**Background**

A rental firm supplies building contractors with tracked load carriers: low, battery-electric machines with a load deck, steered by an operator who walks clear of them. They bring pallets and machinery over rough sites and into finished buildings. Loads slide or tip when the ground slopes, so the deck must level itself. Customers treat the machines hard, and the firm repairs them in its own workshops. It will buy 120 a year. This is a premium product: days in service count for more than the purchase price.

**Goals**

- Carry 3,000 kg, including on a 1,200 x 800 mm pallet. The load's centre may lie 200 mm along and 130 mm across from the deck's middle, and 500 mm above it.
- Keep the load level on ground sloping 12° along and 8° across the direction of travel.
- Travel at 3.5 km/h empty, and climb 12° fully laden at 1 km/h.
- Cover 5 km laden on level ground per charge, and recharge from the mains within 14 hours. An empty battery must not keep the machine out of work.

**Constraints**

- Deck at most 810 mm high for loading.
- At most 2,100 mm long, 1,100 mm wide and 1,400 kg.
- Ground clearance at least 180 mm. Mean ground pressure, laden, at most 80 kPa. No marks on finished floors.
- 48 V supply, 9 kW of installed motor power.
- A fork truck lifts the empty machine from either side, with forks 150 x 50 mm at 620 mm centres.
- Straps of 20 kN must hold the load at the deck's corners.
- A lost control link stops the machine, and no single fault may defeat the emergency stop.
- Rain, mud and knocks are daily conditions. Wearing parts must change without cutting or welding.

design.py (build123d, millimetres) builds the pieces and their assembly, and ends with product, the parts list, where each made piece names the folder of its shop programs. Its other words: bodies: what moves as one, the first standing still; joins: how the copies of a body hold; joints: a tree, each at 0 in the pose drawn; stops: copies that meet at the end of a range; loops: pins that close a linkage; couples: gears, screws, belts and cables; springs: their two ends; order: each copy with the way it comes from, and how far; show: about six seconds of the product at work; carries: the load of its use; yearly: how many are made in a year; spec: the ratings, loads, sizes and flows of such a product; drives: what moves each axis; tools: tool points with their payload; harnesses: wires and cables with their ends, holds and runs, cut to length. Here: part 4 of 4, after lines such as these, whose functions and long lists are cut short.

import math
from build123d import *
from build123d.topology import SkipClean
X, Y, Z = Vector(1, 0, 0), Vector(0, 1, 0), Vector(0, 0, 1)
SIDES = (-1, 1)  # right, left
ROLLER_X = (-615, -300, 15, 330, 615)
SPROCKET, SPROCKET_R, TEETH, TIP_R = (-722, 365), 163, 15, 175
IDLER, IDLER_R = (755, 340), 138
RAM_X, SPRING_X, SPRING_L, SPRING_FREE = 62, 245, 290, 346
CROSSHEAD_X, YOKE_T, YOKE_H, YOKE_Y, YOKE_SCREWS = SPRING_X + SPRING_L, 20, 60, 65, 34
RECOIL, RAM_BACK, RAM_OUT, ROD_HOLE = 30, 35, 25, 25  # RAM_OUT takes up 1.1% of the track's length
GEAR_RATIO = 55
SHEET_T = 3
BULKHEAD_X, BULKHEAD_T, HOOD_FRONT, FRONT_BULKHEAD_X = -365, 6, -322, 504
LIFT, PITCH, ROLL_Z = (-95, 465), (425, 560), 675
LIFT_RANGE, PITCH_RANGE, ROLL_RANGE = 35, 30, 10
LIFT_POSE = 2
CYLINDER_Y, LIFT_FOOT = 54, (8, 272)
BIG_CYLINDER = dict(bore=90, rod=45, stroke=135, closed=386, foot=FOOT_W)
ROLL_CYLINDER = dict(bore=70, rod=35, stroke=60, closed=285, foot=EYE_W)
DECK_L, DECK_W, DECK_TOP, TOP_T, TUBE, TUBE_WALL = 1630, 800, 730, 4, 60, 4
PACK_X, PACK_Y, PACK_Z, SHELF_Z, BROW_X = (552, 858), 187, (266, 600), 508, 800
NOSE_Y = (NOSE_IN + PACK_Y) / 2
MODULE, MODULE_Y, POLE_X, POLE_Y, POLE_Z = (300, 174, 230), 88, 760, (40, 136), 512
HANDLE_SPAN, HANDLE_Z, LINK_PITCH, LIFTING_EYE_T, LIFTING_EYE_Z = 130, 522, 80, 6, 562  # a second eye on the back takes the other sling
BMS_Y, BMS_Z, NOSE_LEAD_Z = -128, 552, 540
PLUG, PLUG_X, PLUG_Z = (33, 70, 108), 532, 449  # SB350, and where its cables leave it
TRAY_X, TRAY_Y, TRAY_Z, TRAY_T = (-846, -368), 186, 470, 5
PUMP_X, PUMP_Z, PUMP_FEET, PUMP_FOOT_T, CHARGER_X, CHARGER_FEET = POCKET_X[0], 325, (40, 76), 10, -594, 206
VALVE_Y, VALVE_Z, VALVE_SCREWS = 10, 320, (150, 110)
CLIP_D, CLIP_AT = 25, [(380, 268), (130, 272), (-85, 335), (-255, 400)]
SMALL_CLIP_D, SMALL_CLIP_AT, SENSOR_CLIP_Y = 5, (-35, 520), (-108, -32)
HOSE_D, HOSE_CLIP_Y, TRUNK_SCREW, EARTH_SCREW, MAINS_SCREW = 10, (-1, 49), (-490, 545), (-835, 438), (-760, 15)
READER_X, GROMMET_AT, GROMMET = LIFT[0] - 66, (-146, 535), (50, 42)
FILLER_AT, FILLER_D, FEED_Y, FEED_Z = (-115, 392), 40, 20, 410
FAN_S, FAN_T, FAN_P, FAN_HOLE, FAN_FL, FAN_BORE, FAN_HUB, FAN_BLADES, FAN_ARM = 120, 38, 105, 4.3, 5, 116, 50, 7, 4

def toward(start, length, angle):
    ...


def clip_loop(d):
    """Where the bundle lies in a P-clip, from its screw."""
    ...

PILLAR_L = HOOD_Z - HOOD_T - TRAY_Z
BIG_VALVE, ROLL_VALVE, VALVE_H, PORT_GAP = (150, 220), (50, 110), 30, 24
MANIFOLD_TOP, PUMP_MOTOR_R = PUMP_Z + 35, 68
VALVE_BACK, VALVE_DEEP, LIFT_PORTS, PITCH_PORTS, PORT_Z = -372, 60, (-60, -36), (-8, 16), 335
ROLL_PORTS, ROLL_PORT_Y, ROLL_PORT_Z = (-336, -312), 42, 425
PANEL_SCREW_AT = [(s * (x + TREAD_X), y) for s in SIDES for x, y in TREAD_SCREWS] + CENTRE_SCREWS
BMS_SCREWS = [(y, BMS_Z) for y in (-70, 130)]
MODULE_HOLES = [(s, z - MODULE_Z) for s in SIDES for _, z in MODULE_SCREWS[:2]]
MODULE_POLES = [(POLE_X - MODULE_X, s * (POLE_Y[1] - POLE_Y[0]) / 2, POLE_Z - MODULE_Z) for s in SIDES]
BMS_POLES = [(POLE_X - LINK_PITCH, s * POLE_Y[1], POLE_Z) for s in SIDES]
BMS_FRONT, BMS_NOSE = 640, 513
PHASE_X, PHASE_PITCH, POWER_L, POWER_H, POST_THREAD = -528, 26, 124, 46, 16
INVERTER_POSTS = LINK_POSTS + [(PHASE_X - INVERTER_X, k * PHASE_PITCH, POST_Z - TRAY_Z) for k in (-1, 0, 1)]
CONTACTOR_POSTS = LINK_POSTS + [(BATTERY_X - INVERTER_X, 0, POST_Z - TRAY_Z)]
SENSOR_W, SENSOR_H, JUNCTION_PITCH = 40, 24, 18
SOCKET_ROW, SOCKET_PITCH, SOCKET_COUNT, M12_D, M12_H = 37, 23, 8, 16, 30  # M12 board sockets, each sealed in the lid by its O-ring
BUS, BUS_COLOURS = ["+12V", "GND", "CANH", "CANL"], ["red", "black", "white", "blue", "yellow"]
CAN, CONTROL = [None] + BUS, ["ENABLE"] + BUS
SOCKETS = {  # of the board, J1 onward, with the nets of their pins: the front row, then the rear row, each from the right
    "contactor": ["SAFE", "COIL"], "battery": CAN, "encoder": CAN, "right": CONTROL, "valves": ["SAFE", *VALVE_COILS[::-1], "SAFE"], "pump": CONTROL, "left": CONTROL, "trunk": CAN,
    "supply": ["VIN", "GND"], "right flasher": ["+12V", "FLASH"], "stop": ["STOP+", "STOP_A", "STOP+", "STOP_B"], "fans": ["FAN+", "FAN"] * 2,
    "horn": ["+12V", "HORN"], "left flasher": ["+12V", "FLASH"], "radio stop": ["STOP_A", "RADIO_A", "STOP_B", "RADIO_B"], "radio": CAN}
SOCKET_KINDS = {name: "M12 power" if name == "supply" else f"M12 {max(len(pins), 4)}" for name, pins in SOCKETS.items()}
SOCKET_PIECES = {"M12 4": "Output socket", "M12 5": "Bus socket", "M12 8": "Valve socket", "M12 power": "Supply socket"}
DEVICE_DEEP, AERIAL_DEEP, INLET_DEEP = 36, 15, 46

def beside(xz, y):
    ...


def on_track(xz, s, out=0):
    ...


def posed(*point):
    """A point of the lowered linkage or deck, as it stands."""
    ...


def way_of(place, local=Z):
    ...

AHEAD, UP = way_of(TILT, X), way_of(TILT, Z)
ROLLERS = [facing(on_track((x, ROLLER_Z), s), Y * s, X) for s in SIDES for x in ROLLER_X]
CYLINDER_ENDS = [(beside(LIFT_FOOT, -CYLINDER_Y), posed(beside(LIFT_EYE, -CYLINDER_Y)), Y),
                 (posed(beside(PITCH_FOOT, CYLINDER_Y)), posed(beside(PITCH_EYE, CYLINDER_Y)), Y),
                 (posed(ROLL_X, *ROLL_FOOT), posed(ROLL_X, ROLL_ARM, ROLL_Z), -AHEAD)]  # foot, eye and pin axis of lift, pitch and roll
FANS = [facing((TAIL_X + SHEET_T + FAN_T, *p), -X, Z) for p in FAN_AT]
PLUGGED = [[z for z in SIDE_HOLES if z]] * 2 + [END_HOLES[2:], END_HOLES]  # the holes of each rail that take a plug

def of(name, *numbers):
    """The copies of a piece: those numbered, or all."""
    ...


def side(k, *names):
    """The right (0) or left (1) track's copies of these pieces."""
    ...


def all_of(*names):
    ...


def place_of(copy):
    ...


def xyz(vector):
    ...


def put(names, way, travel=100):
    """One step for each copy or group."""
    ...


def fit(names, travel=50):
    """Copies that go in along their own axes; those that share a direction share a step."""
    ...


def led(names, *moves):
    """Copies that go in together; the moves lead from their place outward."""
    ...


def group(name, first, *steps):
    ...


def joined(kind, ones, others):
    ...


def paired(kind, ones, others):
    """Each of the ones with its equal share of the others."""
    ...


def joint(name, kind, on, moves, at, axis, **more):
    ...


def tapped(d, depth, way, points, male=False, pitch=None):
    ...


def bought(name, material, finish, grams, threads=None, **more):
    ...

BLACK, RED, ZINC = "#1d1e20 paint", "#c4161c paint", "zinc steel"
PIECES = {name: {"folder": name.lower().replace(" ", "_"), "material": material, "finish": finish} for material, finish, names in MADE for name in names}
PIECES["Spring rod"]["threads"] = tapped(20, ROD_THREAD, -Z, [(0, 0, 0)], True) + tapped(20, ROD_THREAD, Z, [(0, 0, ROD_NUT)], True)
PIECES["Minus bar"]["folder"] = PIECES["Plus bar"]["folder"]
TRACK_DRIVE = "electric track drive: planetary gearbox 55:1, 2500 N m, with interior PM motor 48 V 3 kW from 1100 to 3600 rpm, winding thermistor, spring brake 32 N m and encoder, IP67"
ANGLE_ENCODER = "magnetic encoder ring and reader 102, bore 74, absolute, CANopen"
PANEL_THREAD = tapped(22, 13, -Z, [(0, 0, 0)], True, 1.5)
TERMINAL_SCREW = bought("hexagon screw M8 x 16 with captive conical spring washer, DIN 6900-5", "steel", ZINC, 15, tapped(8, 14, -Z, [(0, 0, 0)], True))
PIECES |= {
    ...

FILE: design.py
    "Pole screw": TERMINAL_SCREW, "Bar screw": TERMINAL_SCREW, "Terminal screw": TERMINAL_SCREW,
    **{piece: bought(f"board socket {kind}{'-pin' * kind[-1].isdigit()} with solder pins and O-ring, IP67", "brass", "nickel-plated brass", 12) for kind, piece in SOCKET_PIECES.items()},
    "Earth screw": bought("earth screw M6 x 8 with captive toothed washer", "steel", ZINC, 4, tapped(6, 7, -Z, [(0, 0, 0)], True)),
    "Battery plug": bought("battery plug SB350, 350 A, contacts for 70 mm2", "PC", "#2f5fa8 plastic", 290),
    "Hole plug": bought("snap-in hole plug 25 mm for a 4 mm wall", "LDPE", "black plastic", 2, flexible=True),
    "Tube plug": bought("ribbed tube plug 60 x 60 x 4", "LDPE", "black plastic", 22),
    "Aerial": bought("puck aerial 2.4 GHz, 22 mm stud, with coax lead and SMA plug, IP67", "ABS", "black plastic", 70, PANEL_THREAD),

    "Hood pillar": bought("hexagon standoff 13 x 130, M8 stud and M6 hole", "steel", ZINC, 150, tapped(8, 14, -Z, [(0, 0, 0)], True) + tapped(6, 16, -Z, [(0, 0, PILLAR_L)])),
    "T screw": bought("T-handle clamping screw M12", "steel", BLACK, 620, tapped(12, 24, Z, [(0, 0, -76)], True)),
    "Weld nut": bought("hexagon weld nut DIN 929 M10", "mild steel", BLACK, 11, tapped(10, 8, Z, [(0, 0, 0)])),
    "Pack handle": bought("bow handle 16 x 130, M8", "steel", BLACK, 410, tapped(8, 16, X, [(0, s * HANDLE_SPAN / 2, 0) for s in SIDES])),
    "Cell module": bought("LiFePO4 battery module 8S, 25.6 V 163 Ah, with thermistors", "aluminium", "#2f5fa8 plastic", 27500,
                          tapped(8, 14, -Z, MODULE_POLES) + [t for s, z in MODULE_HOLES for t in tapped(8, 12, X * -s, [(s * MODULE[0] / 2, 0, z)])]),
    "Battery manager": bought("battery management and protection unit BMS 16S 48 V with 250 A fuse, SB350 and M12 sockets", "aluminium", "dark grey paint", 3200,
                              tapped(8, 12.5, -Z, BMS_POLES) + tapped(8, 12, X, [(PACK_X[0] + SHEET_T, *p) for p in BMS_SCREWS])),
    "Display": bought("battery and fault display 12 V 1 W, IP67", "PC", "#4a4d57 plastic", 60),
    "Front lamp": bought("flat LED lamp 12 V 3 W, smoked lens, IP67", "PC", "#3c3e42 plastic", 60),
    "Inverter": bought("motor inverter 48 V 80 A, 250 A peak, field weakening, CANopen, safe torque off, brake output, IP65", "aluminium", "aluminium", 1200, tapped(8, POST_THREAD, -Z, INVERTER_POSTS)),
    "Contactor box": bought("contactor and fuse box 48 V 300 A with precharge, coil 12 V, minus post, fused 5 A and 16 A outlets, IP65", "PA6", "black plastic", 950, tapped(8, POST_THREAD, -Z, CONTACTOR_POSTS)),
    "Converter": bought("DC/DC converter 48 V to 12 V 120 W, IP67", "aluminium", "aluminium", 300),
    "Radio receiver": bought("safety radio remote control receiver 2.4 GHz, 12 V 2 W, two stop relays 4 A, CANopen, SMA socket, IP67, sold with its hand transmitter", "PA6", "#d9a21b plastic", 180),
    "Charger": bought("on-board battery charger 58 V 15 A, 110 to 230 V in, 94% efficient, cooled through its base, IP67", "aluminium", "aluminium", 2000),
    "Tilt sensor": bought("two-axis tilt sensor, CANopen, M12, IP67", "aluminium", "#2f5fa8 plastic", 90),
    "CAN junction": bought("M12 CAN junction box, four sockets on each side, caps and terminator, IP67", "PA6", "#d9a21b plastic", 140),
    "Encoder ring": bought(ANGLE_ENCODER, "steel", "steel", 280),
    "Encoder reader": bought(ANGLE_ENCODER, "PA6", "black plastic", 70),
    "Stop button": bought("emergency stop button 22 mm, 40 mm head, twist release, 2 NC, with leads, IP67", "PA6", "red plastic", 50, PANEL_THREAD),
    "Key switch": bought("key switch 22 mm, 1 NO, 10 A, with leads, IP67", "PA6", "black plastic", 55, PANEL_THREAD),
    "Horn": bought("panel buzzer 22 mm, 12 V 1 W, 95 dB, with leads, IP65", "PA6", "black plastic", 25, PANEL_THREAD),
    "Panel nut": bought("panel nut M22 x 1.5", "PA6", "grey plastic", 3, tapped(22, 6, Z, [(0, 0, 0)], pitch=1.5)),
    "Charge inlet": bought("mains charge inlet with 10 A fuse, sealing cap, two earth terminals and a sealed back shell with cord grip, IP67", "PA6", "black plastic", 80),
    "Flasher": bought("amber LED flasher lamp 12 V 3 W, IP67", "PC", "#ff9a1f plastic", 45),
    "Large clip": bought("cushioned cable clip 25 mm for M6", "steel", ZINC, 17),
    "Medium clip": bought("cushioned cable clip 10 mm for M6", "steel", ZINC, 11),
    "Small clip": bought("cushioned cable clip 5 mm for M6", "steel", ZINC, 8),
    "Grommet": bought("rubber grommet for a 50 mm hole, 50 x 42, 6 mm panel", "rubber", "black rubber", 12, flexible=True),
    "Nose grommet": bought("rubber grommet for a 16 mm hole, 16 x 12, 3 mm panel", "rubber", "black rubber", 2, flexible=True),
    # Screws from M10 up are class 10.9; all but the terminal screws go in with medium thread locker, and so do the spring rods and shackle pins
    "Axle bolt": {"bought": "ISO4017 M16x45"},
    "Frame bolt": {"bought": "ISO4017 M16x30"},
    "Cover bolt": {"bought": "ISO4017 M8x12"},
    "Bumper bolt": {"bought": "ISO4017 M10x25"},
    "Nose bolt": {"bought": "ISO4017 M8x16"},
    "Clinch nut": {"bought": "CLINCH M6"},
    "Fan screw": {"bought": "TAPPING 5.5x25"},
    "Side rail bolt": {"bought": "ISO4017 M12x80"},
    "Rail screw": {"bought": "ISO4762 M8x30"},
    "Idler screw": {"bought": "ISO4762 M8x35"},
    "Yoke screw": {"bought": "ISO4762 M10x40"},
    "Tensioner screw": {"bought": "ISO4762 M8x25"},
    "Drive screw": {"bought": "ISO4762 M12x45"},
    "Sprocket screw": {"bought": "ISO4762 M12x45", "finish": ZINC},
    "Hood screw": {"bought": "ISO7380 M6x10"},
    "Guard screw": {"bought": "ISO7380 M6x10", "finish": ZINC},
    "Keeper screw": {"bought": "ISO4762 M8x16"},
    "Pin screw": {"bought": "ISO4762 M8x20"},
    "Power pack screw": {"bought": "ISO4762 M8x16"},
    "Valve block screw": {"bought": "ISO4762 M6x14"},
    "Panel screw": {"bought": "ISO10642 M5x10", "finish": ZINC},
    "Handle screw": {"bought": "ISO7380 M8x12"},
    "Pack screw": {"bought": "ISO7380 M6x10"},
    "Module screw": {"bought": "ISO7380 M8x12"},
    "Instrument screw": {"bought": "ISO7380 M3x6"},
    "Tray screw": {"bought": "ISO4762 M8x16"},
    "Unit screw": {"bought": "ISO4762 M5x10"},
    "Inverter screw": {"bought": "ISO4762 M5x20"},
    "Bar cover screw": {"bought": "ISO4762 M5x10"},
    "Controller screw": {"bought": "ISO4762 M4x35"},
    "Charger screw": {"bought": "ISO4762 M5x10"},
    "Sensor screw": {"bought": "ISO4762 M5x10"},
    "Tail screw": {"bought": "ISO7380 M3x6"},
    "Clip screw": {"bought": "ISO7380 M6x8"},
    "Rod nut": {"bought": "ISO7040 M20"},
    "Frame dowel": {"bought": "ISO2338 12x24"},
}

BODIES, JOINS, JOINTS, STOPS, COUPLES, SPRINGS, LOOPS, DRIVEN, ORDER = {"chassis": ["Belly-1"]}, [], [], [], [], [], [], [], []

# Chassis: MAG fillet welds, as on all weldments
JOINS += joined("weld", of("Wall"), all_of("Belly", "Rear belly", "Front belly", "Fork tunnel", "Floor beam", "Rear bulkhead", "Front bulkhead", "Bay rib", "Rear panel")) + joined("weld", all_of("Rear panel", "Rear belly"), of("Rear floor"))
JOINS += joined("weld", of("Belly"), all_of("Fork tunnel", "Floor beam", "Floor lug")) + joined("weld", of("Floor beam"), of("Floor lug"))
JOINS += joined("weld", ["Fork tunnel-1"], all_of("Rear belly", "Rear bulkhead")) + joined("weld", of("Front belly"), ["Fork tunnel-2"] + all_of("Front bulkhead", "Bay rib"))
JOINS += paired("weld", of("Wall"), of("Motor sleeve")) + paired("weld", of("Wall"), of("Wall boss")) + paired("weld", of("Wall"), of("Wall tab", 1, 3, 2, 4)) + joined("weld", of("Nose plate"), of("Weld nut", 3, 4))
ORDER += [{"put": of("Belly")}] + put(all_of("Fork tunnel", "Rear belly", "Front belly", "Floor beam", "Floor lug", "Rear bulkhead", "Front bulkhead", "Bay rib"), Z, 400) + put(["Wall-1"], -Y) + put(["Wall-2"], Y)
ORDER += fit(all_of("Motor sleeve", "Wall boss")) + led(of("Wall tab"), Z * 300) + put(all_of("Rear panel", "Rear floor"), -X) + put(["Pin stop-1"], Z)


def wheel_parts(n):
    """Inner rings, outer rings, sleeves, seals and dirt caps of the nth wheel, and its oil plug."""
    return [of(name, 2 * n + 1, 2 * n + 2) for name in ("Bearing inner ring", "Bearing outer ring", "Seal sleeve", "Shaft seal", "Dirt cap")] + [of("Oil plug", n + 1)]


def wheel_joins(n, hub, axle):
    """Sleeves and caps are set in retaining compound, which also keeps the oil from passing under them."""
    inner, outer, sleeves, seals, caps, _ = wheel_parts(n)
    return joined("press", [axle], inner) + joined("press", [hub], outer + seals) + joined("glue", [axle], sleeves + caps)


def wheel_steps(n, axle):
    inner, outer, sleeves, seals, caps, plug = wheel_parts(n)
    return fit([axle], 170) + fit(inner + outer, 60) + fit(sleeves) + fit(seals) + fit(caps) + fit(plug, 20)


for k, (s, hand) in enumerate(zip(SIDES, ("right", "left"))):
    out, cheeks = Y * s, side(k, "Cheek right", "Cheek left")
    inside, outside = [cheeks[1 - k]], [cheeks[k]]
    bars, n = side(k, "Guide bar"), len(ROLLERS) + k
    sprocket, hub, rotor, stator, disc, idler_hub, idler_axle, crosshead, rod, nut, barrel, ram, spring, track = side(
        k, "Sprocket", "Drive hub", "Drive rotor", "Drive stator", "Idler disc", "Idler hub", "Idler axle", "Crosshead", "Spring rod", "Rod nut", "Grease barrel", "Grease ram", "Recoil spring", "Track")

    # Track frame
    JOINS += joined("weld", cheeks, side(k, "Ridge", "Frame web", "Frame tie", "Fork pocket")) + paired("weld", cheeks, bars)
    JOINS += joined("weld", outside, side(k, "Rear doubler", "Front doubler", "Axle ring", "Shackle lug")) + joined("weld", inside, side(k, "Outrigger", "Drive plate"))
    JOINS += paired("weld", side(k, "Outrigger"), side(k, "Outrigger pad")) + joined("weld", side(k, "Drive gusset"), side(k, "Drive plate", "Outrigger")[:2])
    JOINS += paired("press", side(k, "Outrigger pad"), side(k, "Frame dowel")) + joined("glue", side(k, "Drive plate"), side(k, "Sleeve seal"))
    for name, bow, pin in zip((f"{hand} rear shackle", f"{hand} front shackle"), side(k, "Shackle bow"), side(k, "Shackle pin")):
        BODIES[name] = [bow, pin]
        JOINTS.append(joint(name, "hinge", "chassis", name, place_of(pin).position, X, slack=True))
    ORDER += group(f"{hand} cheek", cheeks[1:], put(bars[2:], -Y))

    # Idler, yoke, spring and grease cylinder
    inner, outer, sleeves, seals, caps, plug = wheel_parts(n)
    BODIES[f"{hand} ram"] = [ram, rod, nut]
    BODIES[f"{hand} yoke"] = [idler_axle, crosshead] + side(k, "Yoke arm", "Yoke screw") + inner + sleeves + caps
    BODIES[f"{hand} idler"] = [idler_hub, disc] + side(k, "Idler screw") + outer + seals + plug
    JOINS += wheel_joins(n, idler_hub, idler_axle)
    JOINTS += [joint(f"{hand} tension", "slide", "chassis", f"{hand} ram", on_track((SPRING_X, IDLER[1]), s), X, range=[-RAM_BACK, RAM_OUT], holds_by=[barrel, ram]),
               joint(f"{hand} recoil", "slide", f"{hand} ram", f"{hand} yoke", on_track((CROSSHEAD_X, IDLER[1]), s), X, range=[-RECOIL, 0]),
               joint(f"{hand} idler", "hinge", f"{hand} yoke", f"{hand} idler", on_track(IDLER, s), Y)]
    STOPS += [{"joint": f"{hand} tension", "at": at, "between": [ram, barrel]} for at in (-RAM_BACK, RAM_OUT)]
    STOPS += [{"joint": f"{hand} recoil", "at": at, "between": [crosshead, other]} for at, other in ((-RECOIL, rod), (0, nut))]
    SPRINGS.append({"copy": spring, "from": [f"{hand} ram", xyz(on_track((SPRING_X, IDLER[1]), s))], "to": [f"{hand} yoke", xyz(on_track((CROSSHEAD_X, IDLER[1]), s))]})
    COUPLES.append({"follows": f"{hand} idler", "drive": f"{hand} track", "between": [disc, sprocket], "belt": track})
    ORDER += group(f"{hand} spring pack", [barrel, ram], fit([rod]), fit([spring], 300), put([crosshead], X), fit([nut]))
    ORDER += group(f"{hand} idler unit", [idler_hub], wheel_steps(n, idler_axle), fit([disc], 100), fit(side(k, "Idler screw")), put(side(k, "Yoke arm")[:1], -Y), put(side(k, "Yoke arm")[1:], Y),
                   put([f"@{hand} spring pack"], -X), fit(side(k, "Yoke screw")))

    # Rollers
    rollers = [f"{hand} roller {j + 1}" for j in range(len(ROLLER_X))]
    for n, (name, roller, axle) in enumerate(zip(rollers, side(k, "Roller"), side(k, "Roller axle")), k * len(ROLLER_X)):
        BODIES[name] = [roller] + [copy for some in wheel_parts(n)[1::2] for copy in some]
        JOINS += wheel_joins(n, roller, axle)
        JOINTS.append(joint(name, "hinge", "chassis", name, ROLLERS[n].position, Y))
        COUPLES.append({"follows": name, "drive": f"{hand} track", "between": [roller, sprocket], "belt": track})
        ORDER += group(name, [roller], wheel_steps(n, axle))

    # Drive: the motor gives 26 N m on 70 A and 50 N m on 150 A; 55:1, 92% through the gears. That is the rated torque up to 1100 rpm, 1.3 km/h, at which it climbs and turns laden.
    # Above that its field is weakened and it gives 3 kW: 950 N m at 1.8 km/h (laden, on the level) and 400 N m at the top speed of 4.2 km/h (empty, or laden on a hard floor)
    BODIES[f"{hand} sprocket"] = [sprocket, hub] + side(k, "Sprocket screw", "Drive bearing")
    BODIES[f"{hand} rotor"] = [rotor]
    JOINTS += [joint(f"{hand} track", "hinge", "chassis", f"{hand} sprocket", on_track(SPROCKET, s), Y), joint(f"{hand} rotor", "hinge", "chassis", f"{hand} rotor", on_track(SPROCKET, s), Y)]
    COUPLES.append({"follows": f"{hand} rotor", "drive": f"{hand} track", "ratio": -GEAR_RATIO, "between": [rotor, hub], "unit": True})
    DRIVEN.append({"joint": f"{hand} track", "by": [stator, rotor], "rated": 1300, "peak": 2500, "speed": 390, "brake": True})
    drive = side(k, *[name for name, entry in PIECES.items() if entry.get("bought") == TRACK_DRIVE])

    ORDER += group(f"{hand} track unit", cheeks[:1], put(bars[:2] + side(k, "Frame web", "Frame tie"), Y), put([f"@{hand} cheek"], Y), put(side(k, "Fork pocket"), out, 250), put(side(k, "Ridge"), Z),
                   put(side(k, "Rear doubler", "Front doubler", "Axle ring", "Shackle lug"), out), put(side(k, "Outrigger", "Drive plate", "Drive gusset", "Outrigger pad", "Sleeve seal"), -out),
                   put([f"@{hand} idler unit"], X, 750), fit(side(k, "Tensioner screw")), led([f"@{name}" for name in rollers], Z * -200), fit(side(k, "Axle washer")), fit(side(k, "Axle bolt")),
                   led(drive, out * 450), fit(side(k, "Drive screw")), fit([sprocket], 150), fit(side(k, "Sprocket screw")),
                   put(side(k, "Valve cover")[:1], -Y, 30), put(side(k, "Valve cover")[1:], Y, 30), fit(side(k, "Cover bolt", "Frame dowel"), 30), led(side(k, "Shackle bow"), out * 60), led(side(k, "Shackle pin"), X * 50, out * 60))
    ORDER += put([f"@{hand} track unit"], out, 300) + fit(side(k, "Frame bolt"))

# Hydraulics and electrics in the chassis
JOINS += joined("snap", of("Grommet"), of("Rear bulkhead")) + joined("snap", of("Nose grommet"), of("Pack front")) + joined("glue", of("Controller case"), of("Controller gasket"))
ORDER += led(of("Power pack"), X * -60, Z * 400) + fit(of("Power pack screw")) + led(of("Charger"), Z * 40, X * 20, Z * 400) + fit(of("Charger screw"))
ORDER += led(of("Valve block"), X * 70, Z * 400) + fit(of("Valve block screw"), 90)
ORDER += fit(["Tilt sensor-1"] + of("Medium clip", 1, 2, 4) + of("Small clip", 3, 4) + all_of("CAN junction", "Encoder reader", "Grommet", "Large clip", "Pack rail"), 60)
ORDER += fit(of("Sensor screw", 1, 2, 5, 6), 60) + led(of("Sensor screw", 7, 8) + of("Clip screw", 1, 2, 3, 4), Y * 60, Z * 350) + fit(of("Clip screw", 5, 6, 9, 10, 11) + of("Rail sleeve")[4:], 60)
ORDER += led(of("Earth screw"), Y * 80, Z * 200) + fit(of("Rail screw")[4:])
for k, hand in enumerate(("right", "left")):
    BODIES[f"{hand} fan"] = side(k, "Fan rotor")
    JOINTS.append(joint(f"{hand} fan", "hinge", "chassis", f"{hand} fan", FANS[k].position, X))
    ORDER += led(side(k, "Fan frame", "Fan rotor"), Z * 300) + fit(side(k, "Fan filter")) + fit(side(k, "Fan screw"))
JOINS += joined("solder", of("Controller board"), all_of(*SOCKET_PIECES.values()))
ORDER += group("controller board", of("Controller board"), fit(all_of(*SOCKET_PIECES.values())))
ORDER += group("electrical tray", of("Tray"), fit(all_of("Inverter", "Contactor box", "Converter", "Radio receiver", "Controller case")), led(of("Heat sink"), Z * -50), fit(all_of("Unit screw", "Inverter screw")),
               put(["@controller board"], Z), fit(all_of("Plus bar", "Minus bar", "Controller gasket")), fit(all_of("Bar screw", "Terminal screw", "Controller lid")), fit(all_of("Controller screw", "Cover pillar")))
ORDER += put(["@electrical tray"], Z, 200) + fit(all_of("Tray screw", "Stop button", "Key switch", "Horn", "Aerial", "Charge inlet", "Flasher"), 60) + fit(all_of("Panel nut", "Tail screw"), 36) + fit(of("Hood pillar"))
ORDER += put(["Medium clip-3", "Small clip-1"], Z) + fit(of("Clip screw", 7, 8), 30)

# Battery pack
JOINS += joined("weld", of("Pack front"), ["Pack tub-1", "Lifting eye-1"] + of("Nose side", 1, 3)) + joined("weld", of("Pack tub"), of("Nose side", 2, 4))
JOINS += paired("weld", of("Nose skin"), of("Nose side")) + paired("weld", of("Nose skin"), of("Weld nut", 1, 2)) + joined("weld", of("Pack back"), of("Pack tab") + ["Lifting eye-2"])
JOINS += joined("press", of("Pack back"), of("Clinch nut")[:6]) + joined("press", of("Pack front"), of("Clinch nut")[6:])
JOINS += joined("press", of("Battery manager"), of("Battery plug"))  # its sprung contacts hold it in
for k, s in enumerate(SIDES):
    ORDER += group(f"nose {k + 1}", side(k, "Nose skin"), fit(of("Weld nut", k + 1)), put(side(k, "Nose side")[:1], Y * -s), put(side(k, "Nose side")[1:], Y * s))
ORDER += group("pack front", of("Pack front"), fit(of("Clinch nut")[6:], 20))
ORDER += group("pack back", of("Pack back"), put(of("Pack tab") + ["Lifting eye-2"], -X), fit(of("Clinch nut")[:6], 20), put(of("Battery manager"), X), fit(of("Module screw", 9, 10)))
ORDER += group("battery pack", of("Pack tub"), put(["@pack front", "Lifting eye-1", "@nose 1", "@nose 2"] + of("Pack handle"), X), fit(all_of("Handle screw", "Nose grommet", "Front lamp", "Display")), fit(of("Instrument screw")),
               put(of("Cell module"), -X, 350), put(["@pack back"], -X, 200), fit(of("Module screw")[:8] + of("Pack screw")), led(of("Cell link"), Z * 10, X * -10, Z * 100), led(of("Pole screw"), Z * 30, X * -10, Z * 100),
               put(of("Pack hood"), Z, 120), fit(of("Hood screw")[4:]))
ORDER += group("nose plate", of("Nose plate"), fit(of("Weld nut", 3, 4), 20))
ORDER += put(["@battery pack"], X, 420) + put(["@nose plate"] + of("Bumper"), X) + fit(all_of("Nose bolt", "Bumper bolt")) + led(of("Battery plug"), Z * -30, X * -60, Z * 200)

# Levelling linkage and deck
BODIES["lift frame"] = all_of("Lift arm", "Lift hinge tube", "Lift cross tube", "Pitch pin", "Encoder ring") + of("Cylinder lug", 1, 2, 3, 4) + of("Bush", 1, 2) + of("Keeper screw", 3, 4) + of("Pin screw", 2, 3) + of("Pin stop", 2, 3) + ["Keeper-2", "Foot pin-2", "Eye pin-1"]
BODIES["pitch frame"] = (all_of("Pitch arm", "Pitch hinge tube", "Pitch cross tube", "Rear saddle", "Saddle rib", "Front saddle", "Roll boss", "Roll shelf", "Roll gusset", "Roll lug") + ["Small clip-2"]
                         + of("Cylinder lug", 5, 6) + of("Bush", 3, 4, 5, 6) + of("Eye pin", 2, 3) + of("Pin screw", 4, 5) + of("Pin stop", 4, 5) + of("Clip screw")[-1:])
BODIES["deck"] = (all_of("Deck beam", "Deck cross tube", "Deck stub", "Deck web", "Deck joist", "Seam bar", "Side rail", "Crush tube", "Side rail bolt", "End rail", "Rail cap", "Hole plug", "Tube plug", "Nut plate", "Under rail",
                         "Lashing plate", "T screw", "Tread panel", "Centre panel", "Slot doubler", "Panel screw", "Roll pin")
                  + of("Keeper", 3, 4) + of("Keeper screw", 5, 6, 7, 8) + of("Sensor screw", 3, 4) + ["Eye pin-4", "Pin screw-6", "Pin stop-6", "Tilt sensor-2"])
JOINS += joined("weld", of("Lift arm"), all_of("Lift hinge tube", "Lift cross tube")) + joined("weld", of("Lift cross tube"), of("Cylinder lug", 1, 2, 3, 4))
JOINS += joined("weld", of("Pitch arm"), all_of("Pitch hinge tube", "Pitch cross tube", "Rear saddle", "Front saddle")) + joined("weld", of("Pitch cross tube"), of("Cylinder lug", 5, 6))
JOINS += paired("weld", all_of("Rear saddle", "Front saddle"), of("Roll boss")) + joined("weld", of("Rear saddle"), all_of("Roll shelf", "Saddle rib"))
JOINS += joined("weld", of("Roll shelf"), all_of("Saddle rib", "Roll gusset", "Roll lug")) + joined("weld", of("Saddle rib"), of("Roll gusset"))
JOINS += paired("press", all_of("Lift hinge tube", "Pitch hinge tube"), of("Bush")[:4]) + paired("press", of("Roll boss"), of("Bush")[4:]) + joined("glue", of("Lift hinge tube"), of("Encoder ring"))
JOINS += joined("weld", of("Deck beam"), all_of("Deck web", "Deck joist", "Deck cross tube", "End rail")) + paired("weld", of("Deck beam"), of("Deck stub")) + paired("weld", of("Deck beam"), of("Under rail"))
JOINS += paired("weld", of("Side rail"), of("Crush tube")) + paired("weld", of("End rail"), of("Rail cap")) + paired("weld", of("End rail"), of("Lashing plate")) + paired("weld", of("Deck stub", 1, 4, 5, 8) + of("End rail", 1, 1), of("Nut plate"))
JOINS += paired("weld", of("Deck web", 1, 5), of("Seam bar")) + paired("press", of("Side rail"), of("Tube plug"))
JOINS += paired("snap", of("Hole plug"), [rail for rail, holes in zip(all_of("Side rail", "End rail"), PLUGGED) for _ in holes])
JOINS += paired("weld", ["Floor lug-2"] + of("Cylinder lug", 3, 2, 5) + ["Roll lug-1", "Deck web-1"], of("Pin stop"))
# The deck's pitch is lift less pitch: the controller moves both together, keeps it within 15 degrees, and lifts it as far as a tilt needs to clear hoods and tracks.
# So neither joint has its whole range while the other stands: each range is what its cylinder gives
# A sensor in each cylinder gives its joint's angle, checked against the lift encoder and the tilt sensors. Short of a hood, the controller shuts the valves, opens their feed and stops the pump.
# It also slows the tracks while the deck is out of level, and refuses a load whose pressures show it further than 250 mm along or 150 mm across from the deck's middle.
JOINTS += [joint("lift", "hinge", "chassis", "lift frame", beside(LIFT, 0), -Y, range=[-LIFT_POSE, LIFT_RANGE - LIFT_POSE], after={"pitch": 20}),
           joint("pitch", "hinge", "lift frame", "pitch frame", posed(beside(PITCH, 0)), Y, range=[0, PITCH_RANGE]),
           joint("roll", "hinge", "pitch frame", "deck", posed(0, 0, ROLL_Z), AHEAD, range=[-ROLL_RANGE, ROLL_RANGE], after={"lift": 4, "pitch": 6})]
CYLINDERS = list(zip(all_of("Levelling barrel", "Roll barrel"), all_of("Levelling rod", "Roll rod")))
# Torque at 210 bar (roll: 190), less 5% for the seals: rated on the shortest lever of the travel (roll: pulling), peak on the longest. Lowered, the cylinders bottom
# All three at full speed take 10.6 l/min
for (name, base, moved, rated, peak), (foot, eye, pin), (barrel, rod), size in zip(
        (("lift", "chassis", "lift frame", 22600, 27400), ("pitch", "lift frame", "pitch frame", 22000, 29000), ("roll", "pitch frame", "deck", 7600, 10300)),
        CYLINDER_ENDS, CYLINDERS, (BIG_CYLINDER, BIG_CYLINDER, ROLL_CYLINDER)):
    shut = size["closed"] - (eye - foot).length
    BODIES[f"{name} barrel"], BODIES[f"{name} rod"] = [barrel], [rod]
    JOINTS += [joint(f"{name} barrel", "hinge", base, f"{name} barrel", foot, pin),
               joint(f"{name} stroke", "slide", f"{name} barrel", f"{name} rod", eye, eye - foot, range=[round(shut, 2), round(shut + size["stroke"], 2)])]
    LOOPS.append({"between": [f"{name} rod", moved], "at": xyz(eye), "axis": xyz(pin)})
    DRIVEN.append({"joint": name, "by": [barrel, rod], "rated": rated, "peak": peak, "speed": 3, "brake": True})

ORDER += group("lift frame", of("Lift cross tube"), put(of("Cylinder lug", 2, 1), -Y, 200), put(of("Cylinder lug", 3, 4), Y, 200), put(["Lift arm-1"], -Y), put(["Lift arm-2"], Y), fit(of("Lift hinge tube"), 350),
               put(["Pin stop-2"], AHEAD, 40), put(["Pin stop-3"], UP, 40), fit(of("Bush", 1, 2) + of("Encoder ring"), 60), led(list(CYLINDERS[1]), UP * -300), put(["Foot pin-2"], -Y, 150), fit(["Pin screw-2"]))
ORDER += group("pitch frame", of("Pitch cross tube"), put(of("Cylinder lug", 5, 6), Y, 150), put(["Pitch arm-1"], -Y), put(of("Front saddle"), UP), put(["Pitch arm-2"], Y), fit(of("Pitch hinge tube"), 300),
               put(all_of("Rear saddle", "Roll shelf", "Saddle rib") + of("Roll lug", 2, 1) + of("Roll gusset"), -AHEAD), fit(of("Roll boss")), put(of("Pin stop", 4, 5), UP), fit(of("Bush")[2:] + ["Small clip-2"], 60),
               fit(of("Clip screw")[-1:]), led(list(CYLINDERS[2]), UP * 100), put(["Eye pin-3"], -AHEAD), fit(["Pin screw-5"]))
ORDER += led(list(CYLINDERS[0]), Z * 400) + led(["Foot pin-1"], Y * 158, Z * 350) + fit(["Pin screw-1"])
ORDER += led(["@lift frame"], Z * 450) + fit(of("Lift pin"), 450) + put(["Keeper-1"], X, 20) + fit(of("Keeper screw", 1, 2)) + led(["Eye pin-1"], Y * 88, UP * 150) + fit(["Pin screw-3"])
ORDER += led(["@pitch frame"], UP * 30, AHEAD * -20, UP * 400) + fit(of("Pitch pin"), 350) + led(["Keeper-2"], UP * -10, Y * -22, UP * 200) + fit(of("Keeper screw", 3, 4)) + led(["Eye pin-2"], Y * -88, UP * 150) + fit(["Pin screw-4"])
ORDER += fit(of("Bar cover"), 100) + fit(of("Bar cover screw")) + put(["Hinge guard-1"], -Y) + put(["Hinge guard-2"], Y) + fit(of("Guard screw")) + put(of("Rear hood"), Z, 200) + fit(of("Hood screw")[:4])
for k, hand in enumerate(("right", "left")):
    ORDER += group(f"{hand} side rail", side(k, "Side rail"), fit(side(k, "Crush tube"), 70), fit(side(k, "Tube plug")))
# The webs are reamed in line on the deck's core, before joists, cross tubes and end rails close its ends
ORDER += group("deck core", ["Deck beam-1"], put(of("Deck web") + ["Deck beam-2"], Y), put(of("Seam bar") + ["Pin stop-6"], UP), fit(of("Deck stub")))
ORDER += group("deck frame", ["@deck core"], put(all_of("Deck joist", "Deck cross tube"), UP), put(["End rail-1"], -AHEAD), put(["End rail-2"], AHEAD), fit(of("Rail cap")), fit(of("Nut plate")),
               put(all_of("Under rail", "Lashing plate"), -UP), put(["@right side rail"], -Y), put(["@left side rail"], Y), fit(all_of("Side rail bolt", "T screw", "Hole plug") + ["Tilt sensor-2"], 100), fit(of("Sensor screw", 3, 4)))
ORDER += fit(of("Slide rail")) + fit(of("Rail sleeve")[:4]) + fit(of("Rail screw")[:4]) + [{"put": of("Track"), "in_place": "wound"}]  # endless: levered on over the retracted idlers
ORDER += put(["@deck frame"], UP, 200) + fit(of("Roll pin"), 90) + led(of("Keeper", 3, 4), Y * -20, UP * 150) + fit(of("Keeper screw")[4:]) + led(["Eye pin-4"], AHEAD * -90, UP * 150) + fit(["Pin screw-6"])
ORDER += group("centre panel", of("Slot doubler"), fit(of("Centre panel")), fit(of("Panel screw")[len(PANEL_SCREW_AT):]))
ORDER += fit(of("Tread panel")) + put(["@centre panel"], UP) + fit(of("Panel screw")[:len(PANEL_SCREW_AT)])

# Wiring and hoses
# 48 V, 210 A (370 A for seconds): battery, 250 A fuse, SB350, 70 mm2 (Battery), contactor, Plus bar, three inverters, and back by the Minus bar. The charger feeds it with 15 A (Mains, Charge).
# The Minus bar also lies on the contactor box's minus post, which is the return of its two outlets (AUX-, CHARGE-).
# 12 V, 6.5 A: 5 A outlet of the contactor box, key switch, converter (Key), controller board (Supply). Its M12 power socket, 16 A a pin, carries this rail alone.
# Track motors, 70 A and 150 A peak, and pump motor, 70 A: one inverter each (phases). The track motors' brakes, encoders and thermistors: their inverter, which derates a hot motor (feedback).
# Behind the board's 8 A fuse stand three more: 2 A for the fans, 4 A for the stop circuit with its coils, and 4 A for all else.
# CAN and 12 V from the board: inverters (control), battery and lift encoder (Battery), radio (Radio), and through the junction (Trunk) the tilt sensors (tilt) and the cylinders' sensors (sensor).
# Protected low-side switches on the board: six valve coils, pulsed to a measured current (Valves), contactor coil (Key), flashers, horn, and the fans, by the inverters' and track motors' temperatures (Fans).
# Display and front lamp hang on the battery manager.
# Two stop channels, each through the tail button (Stop), a stop relay of the receiver (Radio stop) and a pole of the board's relay in series:
# one feeds contactor and valves (SAFE), the other enables the inverters and so lifts the brakes (ENABLE). The receiver's relays open on the transmitter's stop button and when the link is lost.
# Oil: pump, Feed hose P, valve block, hoses A and B, the load-holding valve on each cylinder; back through Feed hose T and the filter.
# The screws of ring terminals are drawn without the ring's thickness under their heads

HARNESSES = []
M12_BUS, LEAD_BUS, LAID, PACKED = (2, 3, 4, 5), (1, 2, 3, 4), "Pin screw-4", "Pole screw-1"  # CiA 303 pins; a unit's own cores; the steps after which harnesses are laid


def end(on, by, at, out, row=Y, **more):
    return {"on": on, "by": by, "at": xyz(at), "out": xyz(Vector(out).normalized()), "row": xyz(row), **more}


def end_on(copy, by, at, out, row=Y, **more):
    """An end given in its piece's own frame."""
    place = place_of(copy)
    return end(copy, by, (place * Pos(Vector(at))).position, way_of(place, out), way_of(place, row), **more)


def marked(name):
    return f"marker sleeve '{name}'"


def socket(name):
    """The board's sockets stand through the controller's lid."""
    kind = SOCKET_KINDS[name]
    n = [other for other in SOCKETS if SOCKET_KINDS[other] == kind].index(name) + 1
    return end_on(f"{SOCKET_PIECES[kind]}-{n}", kind, (0, 0, M12_H), Z, keyed=marked(f"J{list(SOCKETS).index(name) + 1} {name}"))


def clipped(copy, d):
    return {"by": copy, "at": xyz((place_of(copy) * Pos(clip_loop(d))).position), "along": xyz(way_of(place_of(copy), Y))}


def tied(x, y, z, along):
    return {"tie": "Tray-1", "at": [x, y, TRAY_Z + z], "along": xyz(along)}


def harness(name, ends, runs, after=LAID, cover=None, **more):
    runs = [[step if isinstance(step, (str, int)) else xyz(step) for step in run] for run in runs]
    HARNESSES.append({"name": name, "after": after, "ends": ends, "runs": [{"via": run, "cover": cover} for run in runs] if cover else runs, **more})


def lead(name, a, b, way, wires=(), after=LAID, **more):
    """A harness from one end to another, pin to pin; way: its length and what it passes."""
    wired = {"wires": [[net, f"a.{n}", f"b.{n}", size, amps] for n, (net, size, amps) in enumerate(wires, 1)]} if wires else {}
    harness(name, {"a": a, "b": b}, [["a", *way, "b"]], after, **wired, **more)


def pair(plus, minus, mm2, amps):
    return [(plus, f"{mm2} mm2 red", amps), (minus, f"{mm2} mm2 black", amps)]


def bus_cable(a="a", b="b", to=M12_BUS, nets=BUS):
    pins = [CONTROL.index(net) + 1 for net in nets]
    return {"kind": f"{len(nets)}x0.34 screened twisted robot cable", "d": SMALL_CLIP_D, "from": a, "to": b,
            "cores": [[net, str(p), str(q), colour, 0.2] for net, p, q, colour in zip(nets, pins, to, BUS_COLOURS)]}


def on_motor(r, y, axis=SPROCKET, angle=55):
    """The place and the way of a lead that leaves a motor's shell."""
    return beside(toward(axis, r, angle), y), beside(toward((0, 0), 1, angle), 0)


def phase_outlet(s, angle=15):
    """A track motor's leads leave its end face, so that it draws out through the drive plate."""
    return beside(toward(SPROCKET, 79.5, angle), s * 90), Y * -s, beside(toward((0, 0), 1, angle + 90), 0)


SOCKET_H = 28
harness("Battery", {
    "pack": end("Battery manager-1", "heavy-duty", (PLUG_X, BMS_Y, PLUG_Z), -Z, drawn="Battery plug-1", amps=350, mm2=70),
    "data": end("Battery manager-1", "M12 5", (PLUG_X, BMS_Y + PLUG[1] / 2 + 3, BMS_Z - 8), Y, Z),
    "plus": end("Terminal screw-1", "ring M8", place_of("Terminal screw-1").position, X, Z), "minus": end("Bar screw-6", "ring M8", place_of("Bar screw-6").position, (0.6, -1, 0), Z),
    "reader": end_on("Encoder reader-1", "lead", (-14, 0, 28), -X), "battery": socket("battery"), "encoder": socket("encoder")},
    [["pack", 60, "join", 265, (510, -168, 285), "c1", 252, (250, -164, 270), "c2", 235, "c3", 205, "c4", 170, "split", 83, "plus"], ["data", 235, (PLUG_X, -20, 480), "join"],
     ["reader", 190, (-270, -152, 490), "split"], ["split", 141, (BULKHEAD_X, -137, 535), "minus"],
     ["split", 170, (BULKHEAD_X, -154, 545), "c5", 320, (-660, -110, 570), "battery"], ["c5", 320, (-660, -90, 575), "encoder"]],
    holds={f"c{n}": clipped(copy, CLIP_D) for n, copy in enumerate(of("Large clip"), 1)} | {
        "c5": clipped("Medium clip-3", HOSE_D), "join": {"at": [PLUG_X, BMS_Y - 5, 390], "along": xyz(-Z)}, "split": {"at": [BULKHEAD_X + 27, *GROMMET_AT], "along": xyz(-X)}},
    wires=[["B+", "pack.1", "plus.1", "70 mm2 silicone red", 210], ["B-", "pack.2", "minus.1", "70 mm2 silicone black", 210]],
    cables=[bus_cable("battery", "data"), bus_cable("encoder", "reader", LEAD_BUS)])

MOTORS = [("right", "Drive motor housing-1", phase_outlet(-1), 70, (220, 220, 220), 220),  # amps, then the lengths of phases and control cable
          ("pump", "Power pack-1", on_motor(PUMP_MOTOR_R, 85, (PUMP_X, PUMP_Z), 150), 70, (300, 290, 285), 225),
          ("left", "Drive motor housing-2", phase_outlet(1), 70, (245, 270, 295), 245)]
for k, ((name, motor, outlet, amps, lengths, control), inverter) in enumerate(zip(MOTORS, of("Inverter"))):
    posts = dict(zip("UVW", of("Terminal screw")[3 * k + 1:]))
    harness(f"{name.title()} phases", {"motor": end(motor, "lead", *outlet, pitch=9)} | {phase: end(screw, "ring M8", place_of(screw).position, -X, Z) for phase, screw in posts.items()},
            [["motor", length, *[(-615, 55, 460)] * (name == "pump"), phase] for phase, length in zip(posts, lengths)],
            wires=[[f"{name}_{phase}".upper(), f"motor.{n}", f"{phase}.1", "16 mm2 silicone orange", amps] for n, phase in enumerate(posts, 1)])
    lead(f"{name.title()} control", socket(name), end_on(inverter, "Deutsch 6", (-POWER_L / 2, 18, SOCKET_H), -X, keyed=marked(name)), [control], cables=[bus_cable(to=range(1, 6), nets=BUS + ["ENABLE"])])
for k, (s, name) in enumerate(zip(SIDES, ("right", "left"))):
    signals = [("5V", "red"), ("0V", "black"), ("SIN", "white"), ("COS", "blue"), ("TEMP+", "yellow"), ("TEMP-", "green")]
    harness(f"{name.title()} feedback", {"plug": end_on(of("Inverter")[2 * k], "Deutsch 8", (-POWER_L / 2, -18, SOCKET_H), -X, keyed=marked(name)),
                                         "encoder": end(of("Drive encoder")[k], "lead", *on_motor(30, s * 31)), "brake": end(of("Drive brake")[k], "lead", *on_motor(74, s * 58))},
            [["plug", (200, 215)[k], "encoder"], ["plug", (150, 160)[k], "brake"]],
            wires=[[f"{name}_{net}".upper(), f"plug.{n + 6}", f"brake.{n}", size, amps] for n, (net, size, amps) in enumerate(pair("BRAKE+", "BRAKE-", 0.75, 1), 1)],
            cables=[{"kind": "6x0.34 screened cable", "d": 6.5, "from": "plug", "to": "encoder", "cores": [[f"{name}_{net}".upper(), str(n), str(n), colour, 0.05] for n, (net, colour) in enumerate(signals, 1)]}])
    lead(f"{name.title()} flasher", socket(f"{name} flasher") | {"fitted_in_place": True}, end_on(of("Flasher")[k], "lead", (0, 0, -6), -Z), [(170, 190)[k]], pair("+12V", "FLASH", 0.5, 0.25))
    lead(f"{name.title()} cell taps", end_on(of("Cell module")[k], "JST XH 11", (20, 0, MODULE[2]), Z), end("Battery manager-1", "JST XH 11", (BMS_FRONT, s * MODULE_Y, 540), X, keyed=marked(name)), [105],
         [(f"{name}_{net}".upper(), "AWG22 white", 0.2) for net in [f"TAP{n}" for n in range(9)] + ["NTC1", "NTC2"]], PACKED)
    nets = [("LAMP+", "LAMP-"), ("DISPLAY+", "DISPLAY-", "TX", "RX")][k]
    lead(("Front lamp", "Display")[k], end("Battery manager-1", f"JST PH {len(nets)}", (BMS_FRONT, s * NOSE_Y, 565), X), end_on(all_of("Front lamp", "Display")[k], "lead", (0, 0, -10), -Z, X),
         [225, (BROW_X - 10, s * NOSE_Y, NOSE_LEAD_Z), (BROW_X + 10, s * NOSE_Y, NOSE_LEAD_Z)], [(net, f"AWG24 {colour}", 0.25) for net, colour in zip(nets, BUS_COLOURS)], PACKED, cover="sleeve")

harness("Key", {"box": end_on("Contactor box-1", "Deutsch 4", (-POWER_L / 2, -14, SOCKET_H), -X), "converter": end_on("Converter-1", "Deutsch 2", (35, -20, 19), X, keyed="grey, key A"),
                "key": end_on("Key switch-1", "screw", (0, 0, -DEVICE_DEEP), -Z, X, pitch=8), "coil": socket("contactor")},
        [["box", 75, "tie", 75, "converter"], ["tie", 200, (-690, -120, 560), "coil"], ["tie", 365, (-735, -110, 512), (-835, -105, 510), "key"]],
        holds={"tie": tied(-630, -168, 3, -X)},
        wires=[["AUX+", "box.1", "key.1", "0.75 mm2 red", 2], ["KEYED", "key.2", "converter.1", "0.75 mm2 orange", 2], ["AUX-", "box.2", "converter.2", "0.75 mm2 black", 2],
               ["SAFE", "coil.1", "box.3", "0.5 mm2 yellow", 0.5], ["COIL", "coil.2", "box.4", "0.5 mm2 blue", 0.5]])
lead("Supply", socket("supply"), end_on("Converter-1", "Deutsch 2", (-35, 20, 19), -X, keyed="black, key B"), [140], pair("VIN", "GND", 1.5, 6.5))
for name, contacts, length in (("stop", end_on("Stop button-1", "lead", (0, 0, -DEVICE_DEEP), -Z, X), 110), ("radio stop", end_on("Radio receiver-1", "lead", (15, 0, 30), Z), 155)):
    lead(name.capitalize(), socket(name), contacts, [length], [(net, f"0.75 mm2 {colour}", amps) for net, colour, amps in zip(SOCKETS[name], ("red", "yellow", "brown", "violet"), (3, 3, 0.1, 0.1))])
harness("Fans", {"board": socket("fans")} | {hand: end_on(frame, "lead", (FAN_S / 2, s * 45, 2), X) for hand, frame, s in zip(("right", "left"), of("Fan frame"), SIDES[::-1])},
        [["board", 170, "right"], ["board", 180, "left"]],
        wires=[[net, f"board.{2 * k + n}", f"{hand}.{n}", size, amps] for k, hand in enumerate(("right", "left")) for n, (net, size, amps) in enumerate(pair("FAN+", "FAN", 0.5, 0.7), 1)])
lead("Horn", socket("horn"), end_on("Horn-1", "lead", (0, 0, -DEVICE_DEEP), -Z, X), [120], pair("+12V", "HORN", 0.5, 0.1))
lead("Radio", socket("radio"), end_on("Radio receiver-1", "lead", (-15, 15, 30), Z), [160], cables=[bus_cable(to=LEAD_BUS)])
lead("Aerial", end_on("Aerial-1", "lead", (0, 0, -AERIAL_DEEP), -Z, X), end_on("Radio receiver-1", "SMA", (-35, -24, 18), -X), [95], cables=[{"kind": "RG174 coax", "d": 2.8, "from": "a", "to": "b"}])
lead("Valves", socket("valves"), end("Valve block-1", "Deutsch 8", (VALVE_BACK, 0, VALVE_Z + 62), -X), [470, (-670, 8, 550), (-630, 0, 420)],
     [(net, "0.5 mm2 " + ("yellow" if net == "SAFE" else "grey"), 1.3) for net in SOCKETS["valves"]], cover="braid")
# The paint is masked under the earth screw; its wire has a terminal of its own in the inlet
harness("Mains", {"inlet": end_on("Charge inlet-1", "screw", (0, 0, -INLET_DEEP), -Z, X, pitch=4), "charger": end_on("Charger-1", "lead", (-48, 0, 25), -X)},
        [["inlet", 165, "clip", 124, "charger"]], holds={"clip": clipped("Medium clip-4", HOSE_D)},
        cables=[{"kind": "3x1.5 rubber mains cable", "d": HOSE_D, "from": "inlet", "to": "charger", "cores": [["L", "1", "1", "brown", 9], ["N", "2", "2", "blue", 9], ["PE", "3", "3", "green-yellow"]]}])
lead("Earth", end_on("Charge inlet-1", "screw", (0, 13.5, -30), -Z, X), end("Earth screw-1", "ring M6", place_of("Earth screw-1").position, -Z, Y), [250], [("PE", "1.5 mm2 green-yellow", 0)])
lead("Charge", end_on("Charger-1", "lead", (-30, -75, 62), Z), end_on("Contactor box-1", "M12 power", (-POWER_L / 2, 14, SOCKET_H), -X), [245, (-620, -135, 460)], pair("CHARGE+", "CHARGE-", 2.5, 15), cover="sleeve")

lead("Trunk", socket("trunk"), end_on("CAN junction-1", "lead", (0, 0, 0), -Z, X), [370, (-660, 120, 570), "clip", 190], cables=[bus_cable(to=LEAD_BUS)], holds={"clip": clipped("Small clip-1", SMALL_CLIP_D)})


def junction(s, n):
    """The nth socket from the top on one of its sides."""
    return end_on("CAN junction-1", "M12 5", (s * SENSOR_W / 2, (1.5 - n) * JUNCTION_PITCH, SENSOR_H / 2), X * s, keyed="any socket serves")


TILT_SOCKET = (SENSOR_W / 2, 0, SENSOR_H / 2)
lead("Chassis tilt", junction(1, 3), end_on("Tilt sensor-1", "M12 5", TILT_SOCKET, X), [170], cables=[bus_cable()])
lead("Deck tilt", junction(-1, 0), end_on("Tilt sensor-2", "M12 5", TILT_SOCKET, X, Z, exit=xyz(-UP)),  # its angled plug leads the cable down, clear of the deck web
     [410, (-255, -100, 580), "clip", 260, (-200, 5, 535), (-250, -40, 570)], after="Pin screw-6", cables=[bus_cable()], holds={"clip": clipped("Small clip-2", SMALL_CLIP_D)})

HOSE = [{"kind": "black hydraulic hose DN5, 300 bar", "d": HOSE_D, "from": "a", "to": "b"}]
VALVE_FRONT = BULKHEAD_X + BULKHEAD_T + VALVE_DEEP
BIG_TOP, ROLL_TOP = (size["bore"] / 2 + 6 + VALVE_H for size in (BIG_CYLINDER, ROLL_CYLINDER))

for k, (s, port) in enumerate(zip(SIDES, "AB")):
    y = s * PORT_GAP / 2
    lead(f"Feed hose {'TP'[k]}", end("Power pack-1", "fitting", (PUMP_X - 45, s * FEED_Y, MANIFOLD_TOP), Z), end("Valve block-1", "fitting", (VALVE_BACK, s * FEED_Y, FEED_Z), -X), [155], after="Valve block screw-1", cables=HOSE)
    lead(f"Lift hose {port}", end("Valve block-1", "fitting", (VALVE_FRONT, LIFT_PORTS[k], PORT_Z), X), end_on("Levelling barrel-1", "fitting", (BIG_VALVE[0], y, BIG_TOP - 12), -X), [414], cables=HOSE)
    lead(f"Pitch hose {port}", end("Valve block-1", "fitting", (VALVE_FRONT, PITCH_PORTS[k], PORT_Z), X), end_on("Levelling barrel-2", "fitting", (sum(BIG_VALVE) / 2, y, BIG_TOP), Z),
         [(225, 220)[k], "clip", 460, (90, CYLINDER_Y + y + 60, 285)], cables=HOSE, holds={"clip": clipped(of("Medium clip")[k], HOSE_D)})
    lead(f"Roll hose {port}", end("Valve block-1", "fitting", (ROLL_PORTS[k], ROLL_PORT_Y, ROLL_PORT_Z), -Y, X), end_on("Roll barrel-1", "fitting", (sum(ROLL_VALVE) / 2, y, ROLL_TOP), Z),
         [525, (-262, y - 125, 425)], cables=HOSE)
lead("Roll sensor", junction(-1, 1), end_on("Roll barrel-1", "M12 5", (ROLL_VALVE[1] - 9, 0, ROLL_TOP), Z, X), [365, (-270, -95, 500)], cables=[bus_cable()])
lead("Lift sensor", junction(-1, 2), end_on("Levelling barrel-1", "M12 5", (BIG_VALVE[0] + 20, -22, BIG_TOP - 12), -Y, Z, exit=xyz(way_of(place_of("Levelling barrel-1"), -X))),
     [475, (-330, -95, 440), (-240, -96, 325), "clip", 235], cables=[bus_cable()], holds={"clip": clipped("Small clip-3", SMALL_CLIP_D)})
lead("Pitch sensor", junction(-1, 3), end_on("Levelling barrel-2", "M12 5", (BIG_VALVE[1] - 10, 0, BIG_TOP), Z, X),
     [405, (-300, -35, 450), (-230, -22, 330), "clip", 365, (90, CYLINDER_Y + 50, 305)], cover="braid", cables=[bus_cable()], holds={"clip": clipped("Small clip-4", SMALL_CLIP_D)})

product = {
    "name": "Tracked self-levelling load carrier, 3000 kg, electric",
    "yearly": 120,
    "pieces": PIECES, "bodies": BODIES, "joins": JOINS, "joints": JOINTS, "stops": STOPS, "loops": LOOPS, "couples": COUPLES, "springs": SPRINGS, "drives": DRIVEN, "order": ORDER, "harnesses": HARNESSES,
    "tools": [{"on": "Centre panel-1", "at": xyz(posed(0, 0, DECK_TOP)), "payload_kg": 3000}],
    "carries": [{"on": all_of("Tread panel", "Centre panel"), "newtons": 29400}],
    "show": [{"move": {"right track": 180, "left track": 180, "lift": 10, "pitch": 12}, "seconds": 1.2},
             {"move": {"right track": 360, "left track": 360, "lift": 31, "pitch": 18}, "seconds": 1.4},
             {"move": {"right track": 540, "left track": 540, "lift": 7, "pitch": 24}, "seconds": 1.4},
             {"move": {"right track": 660, "left track": 420, "lift": 10, "pitch": 12, "roll": 10}, "seconds": 1},
             {"move": {"right track": 540, "left track": 540, "roll": -10}, "seconds": 1},
             {"move": {"right track": 720, "left track": 720, "lift": 0, "pitch": 0, "roll": 0}, "seconds": 1.2}],
    "spec": {"size": [1850, 980, None], "grams": 1100000, "volts": 48, "watts": 9000},
}
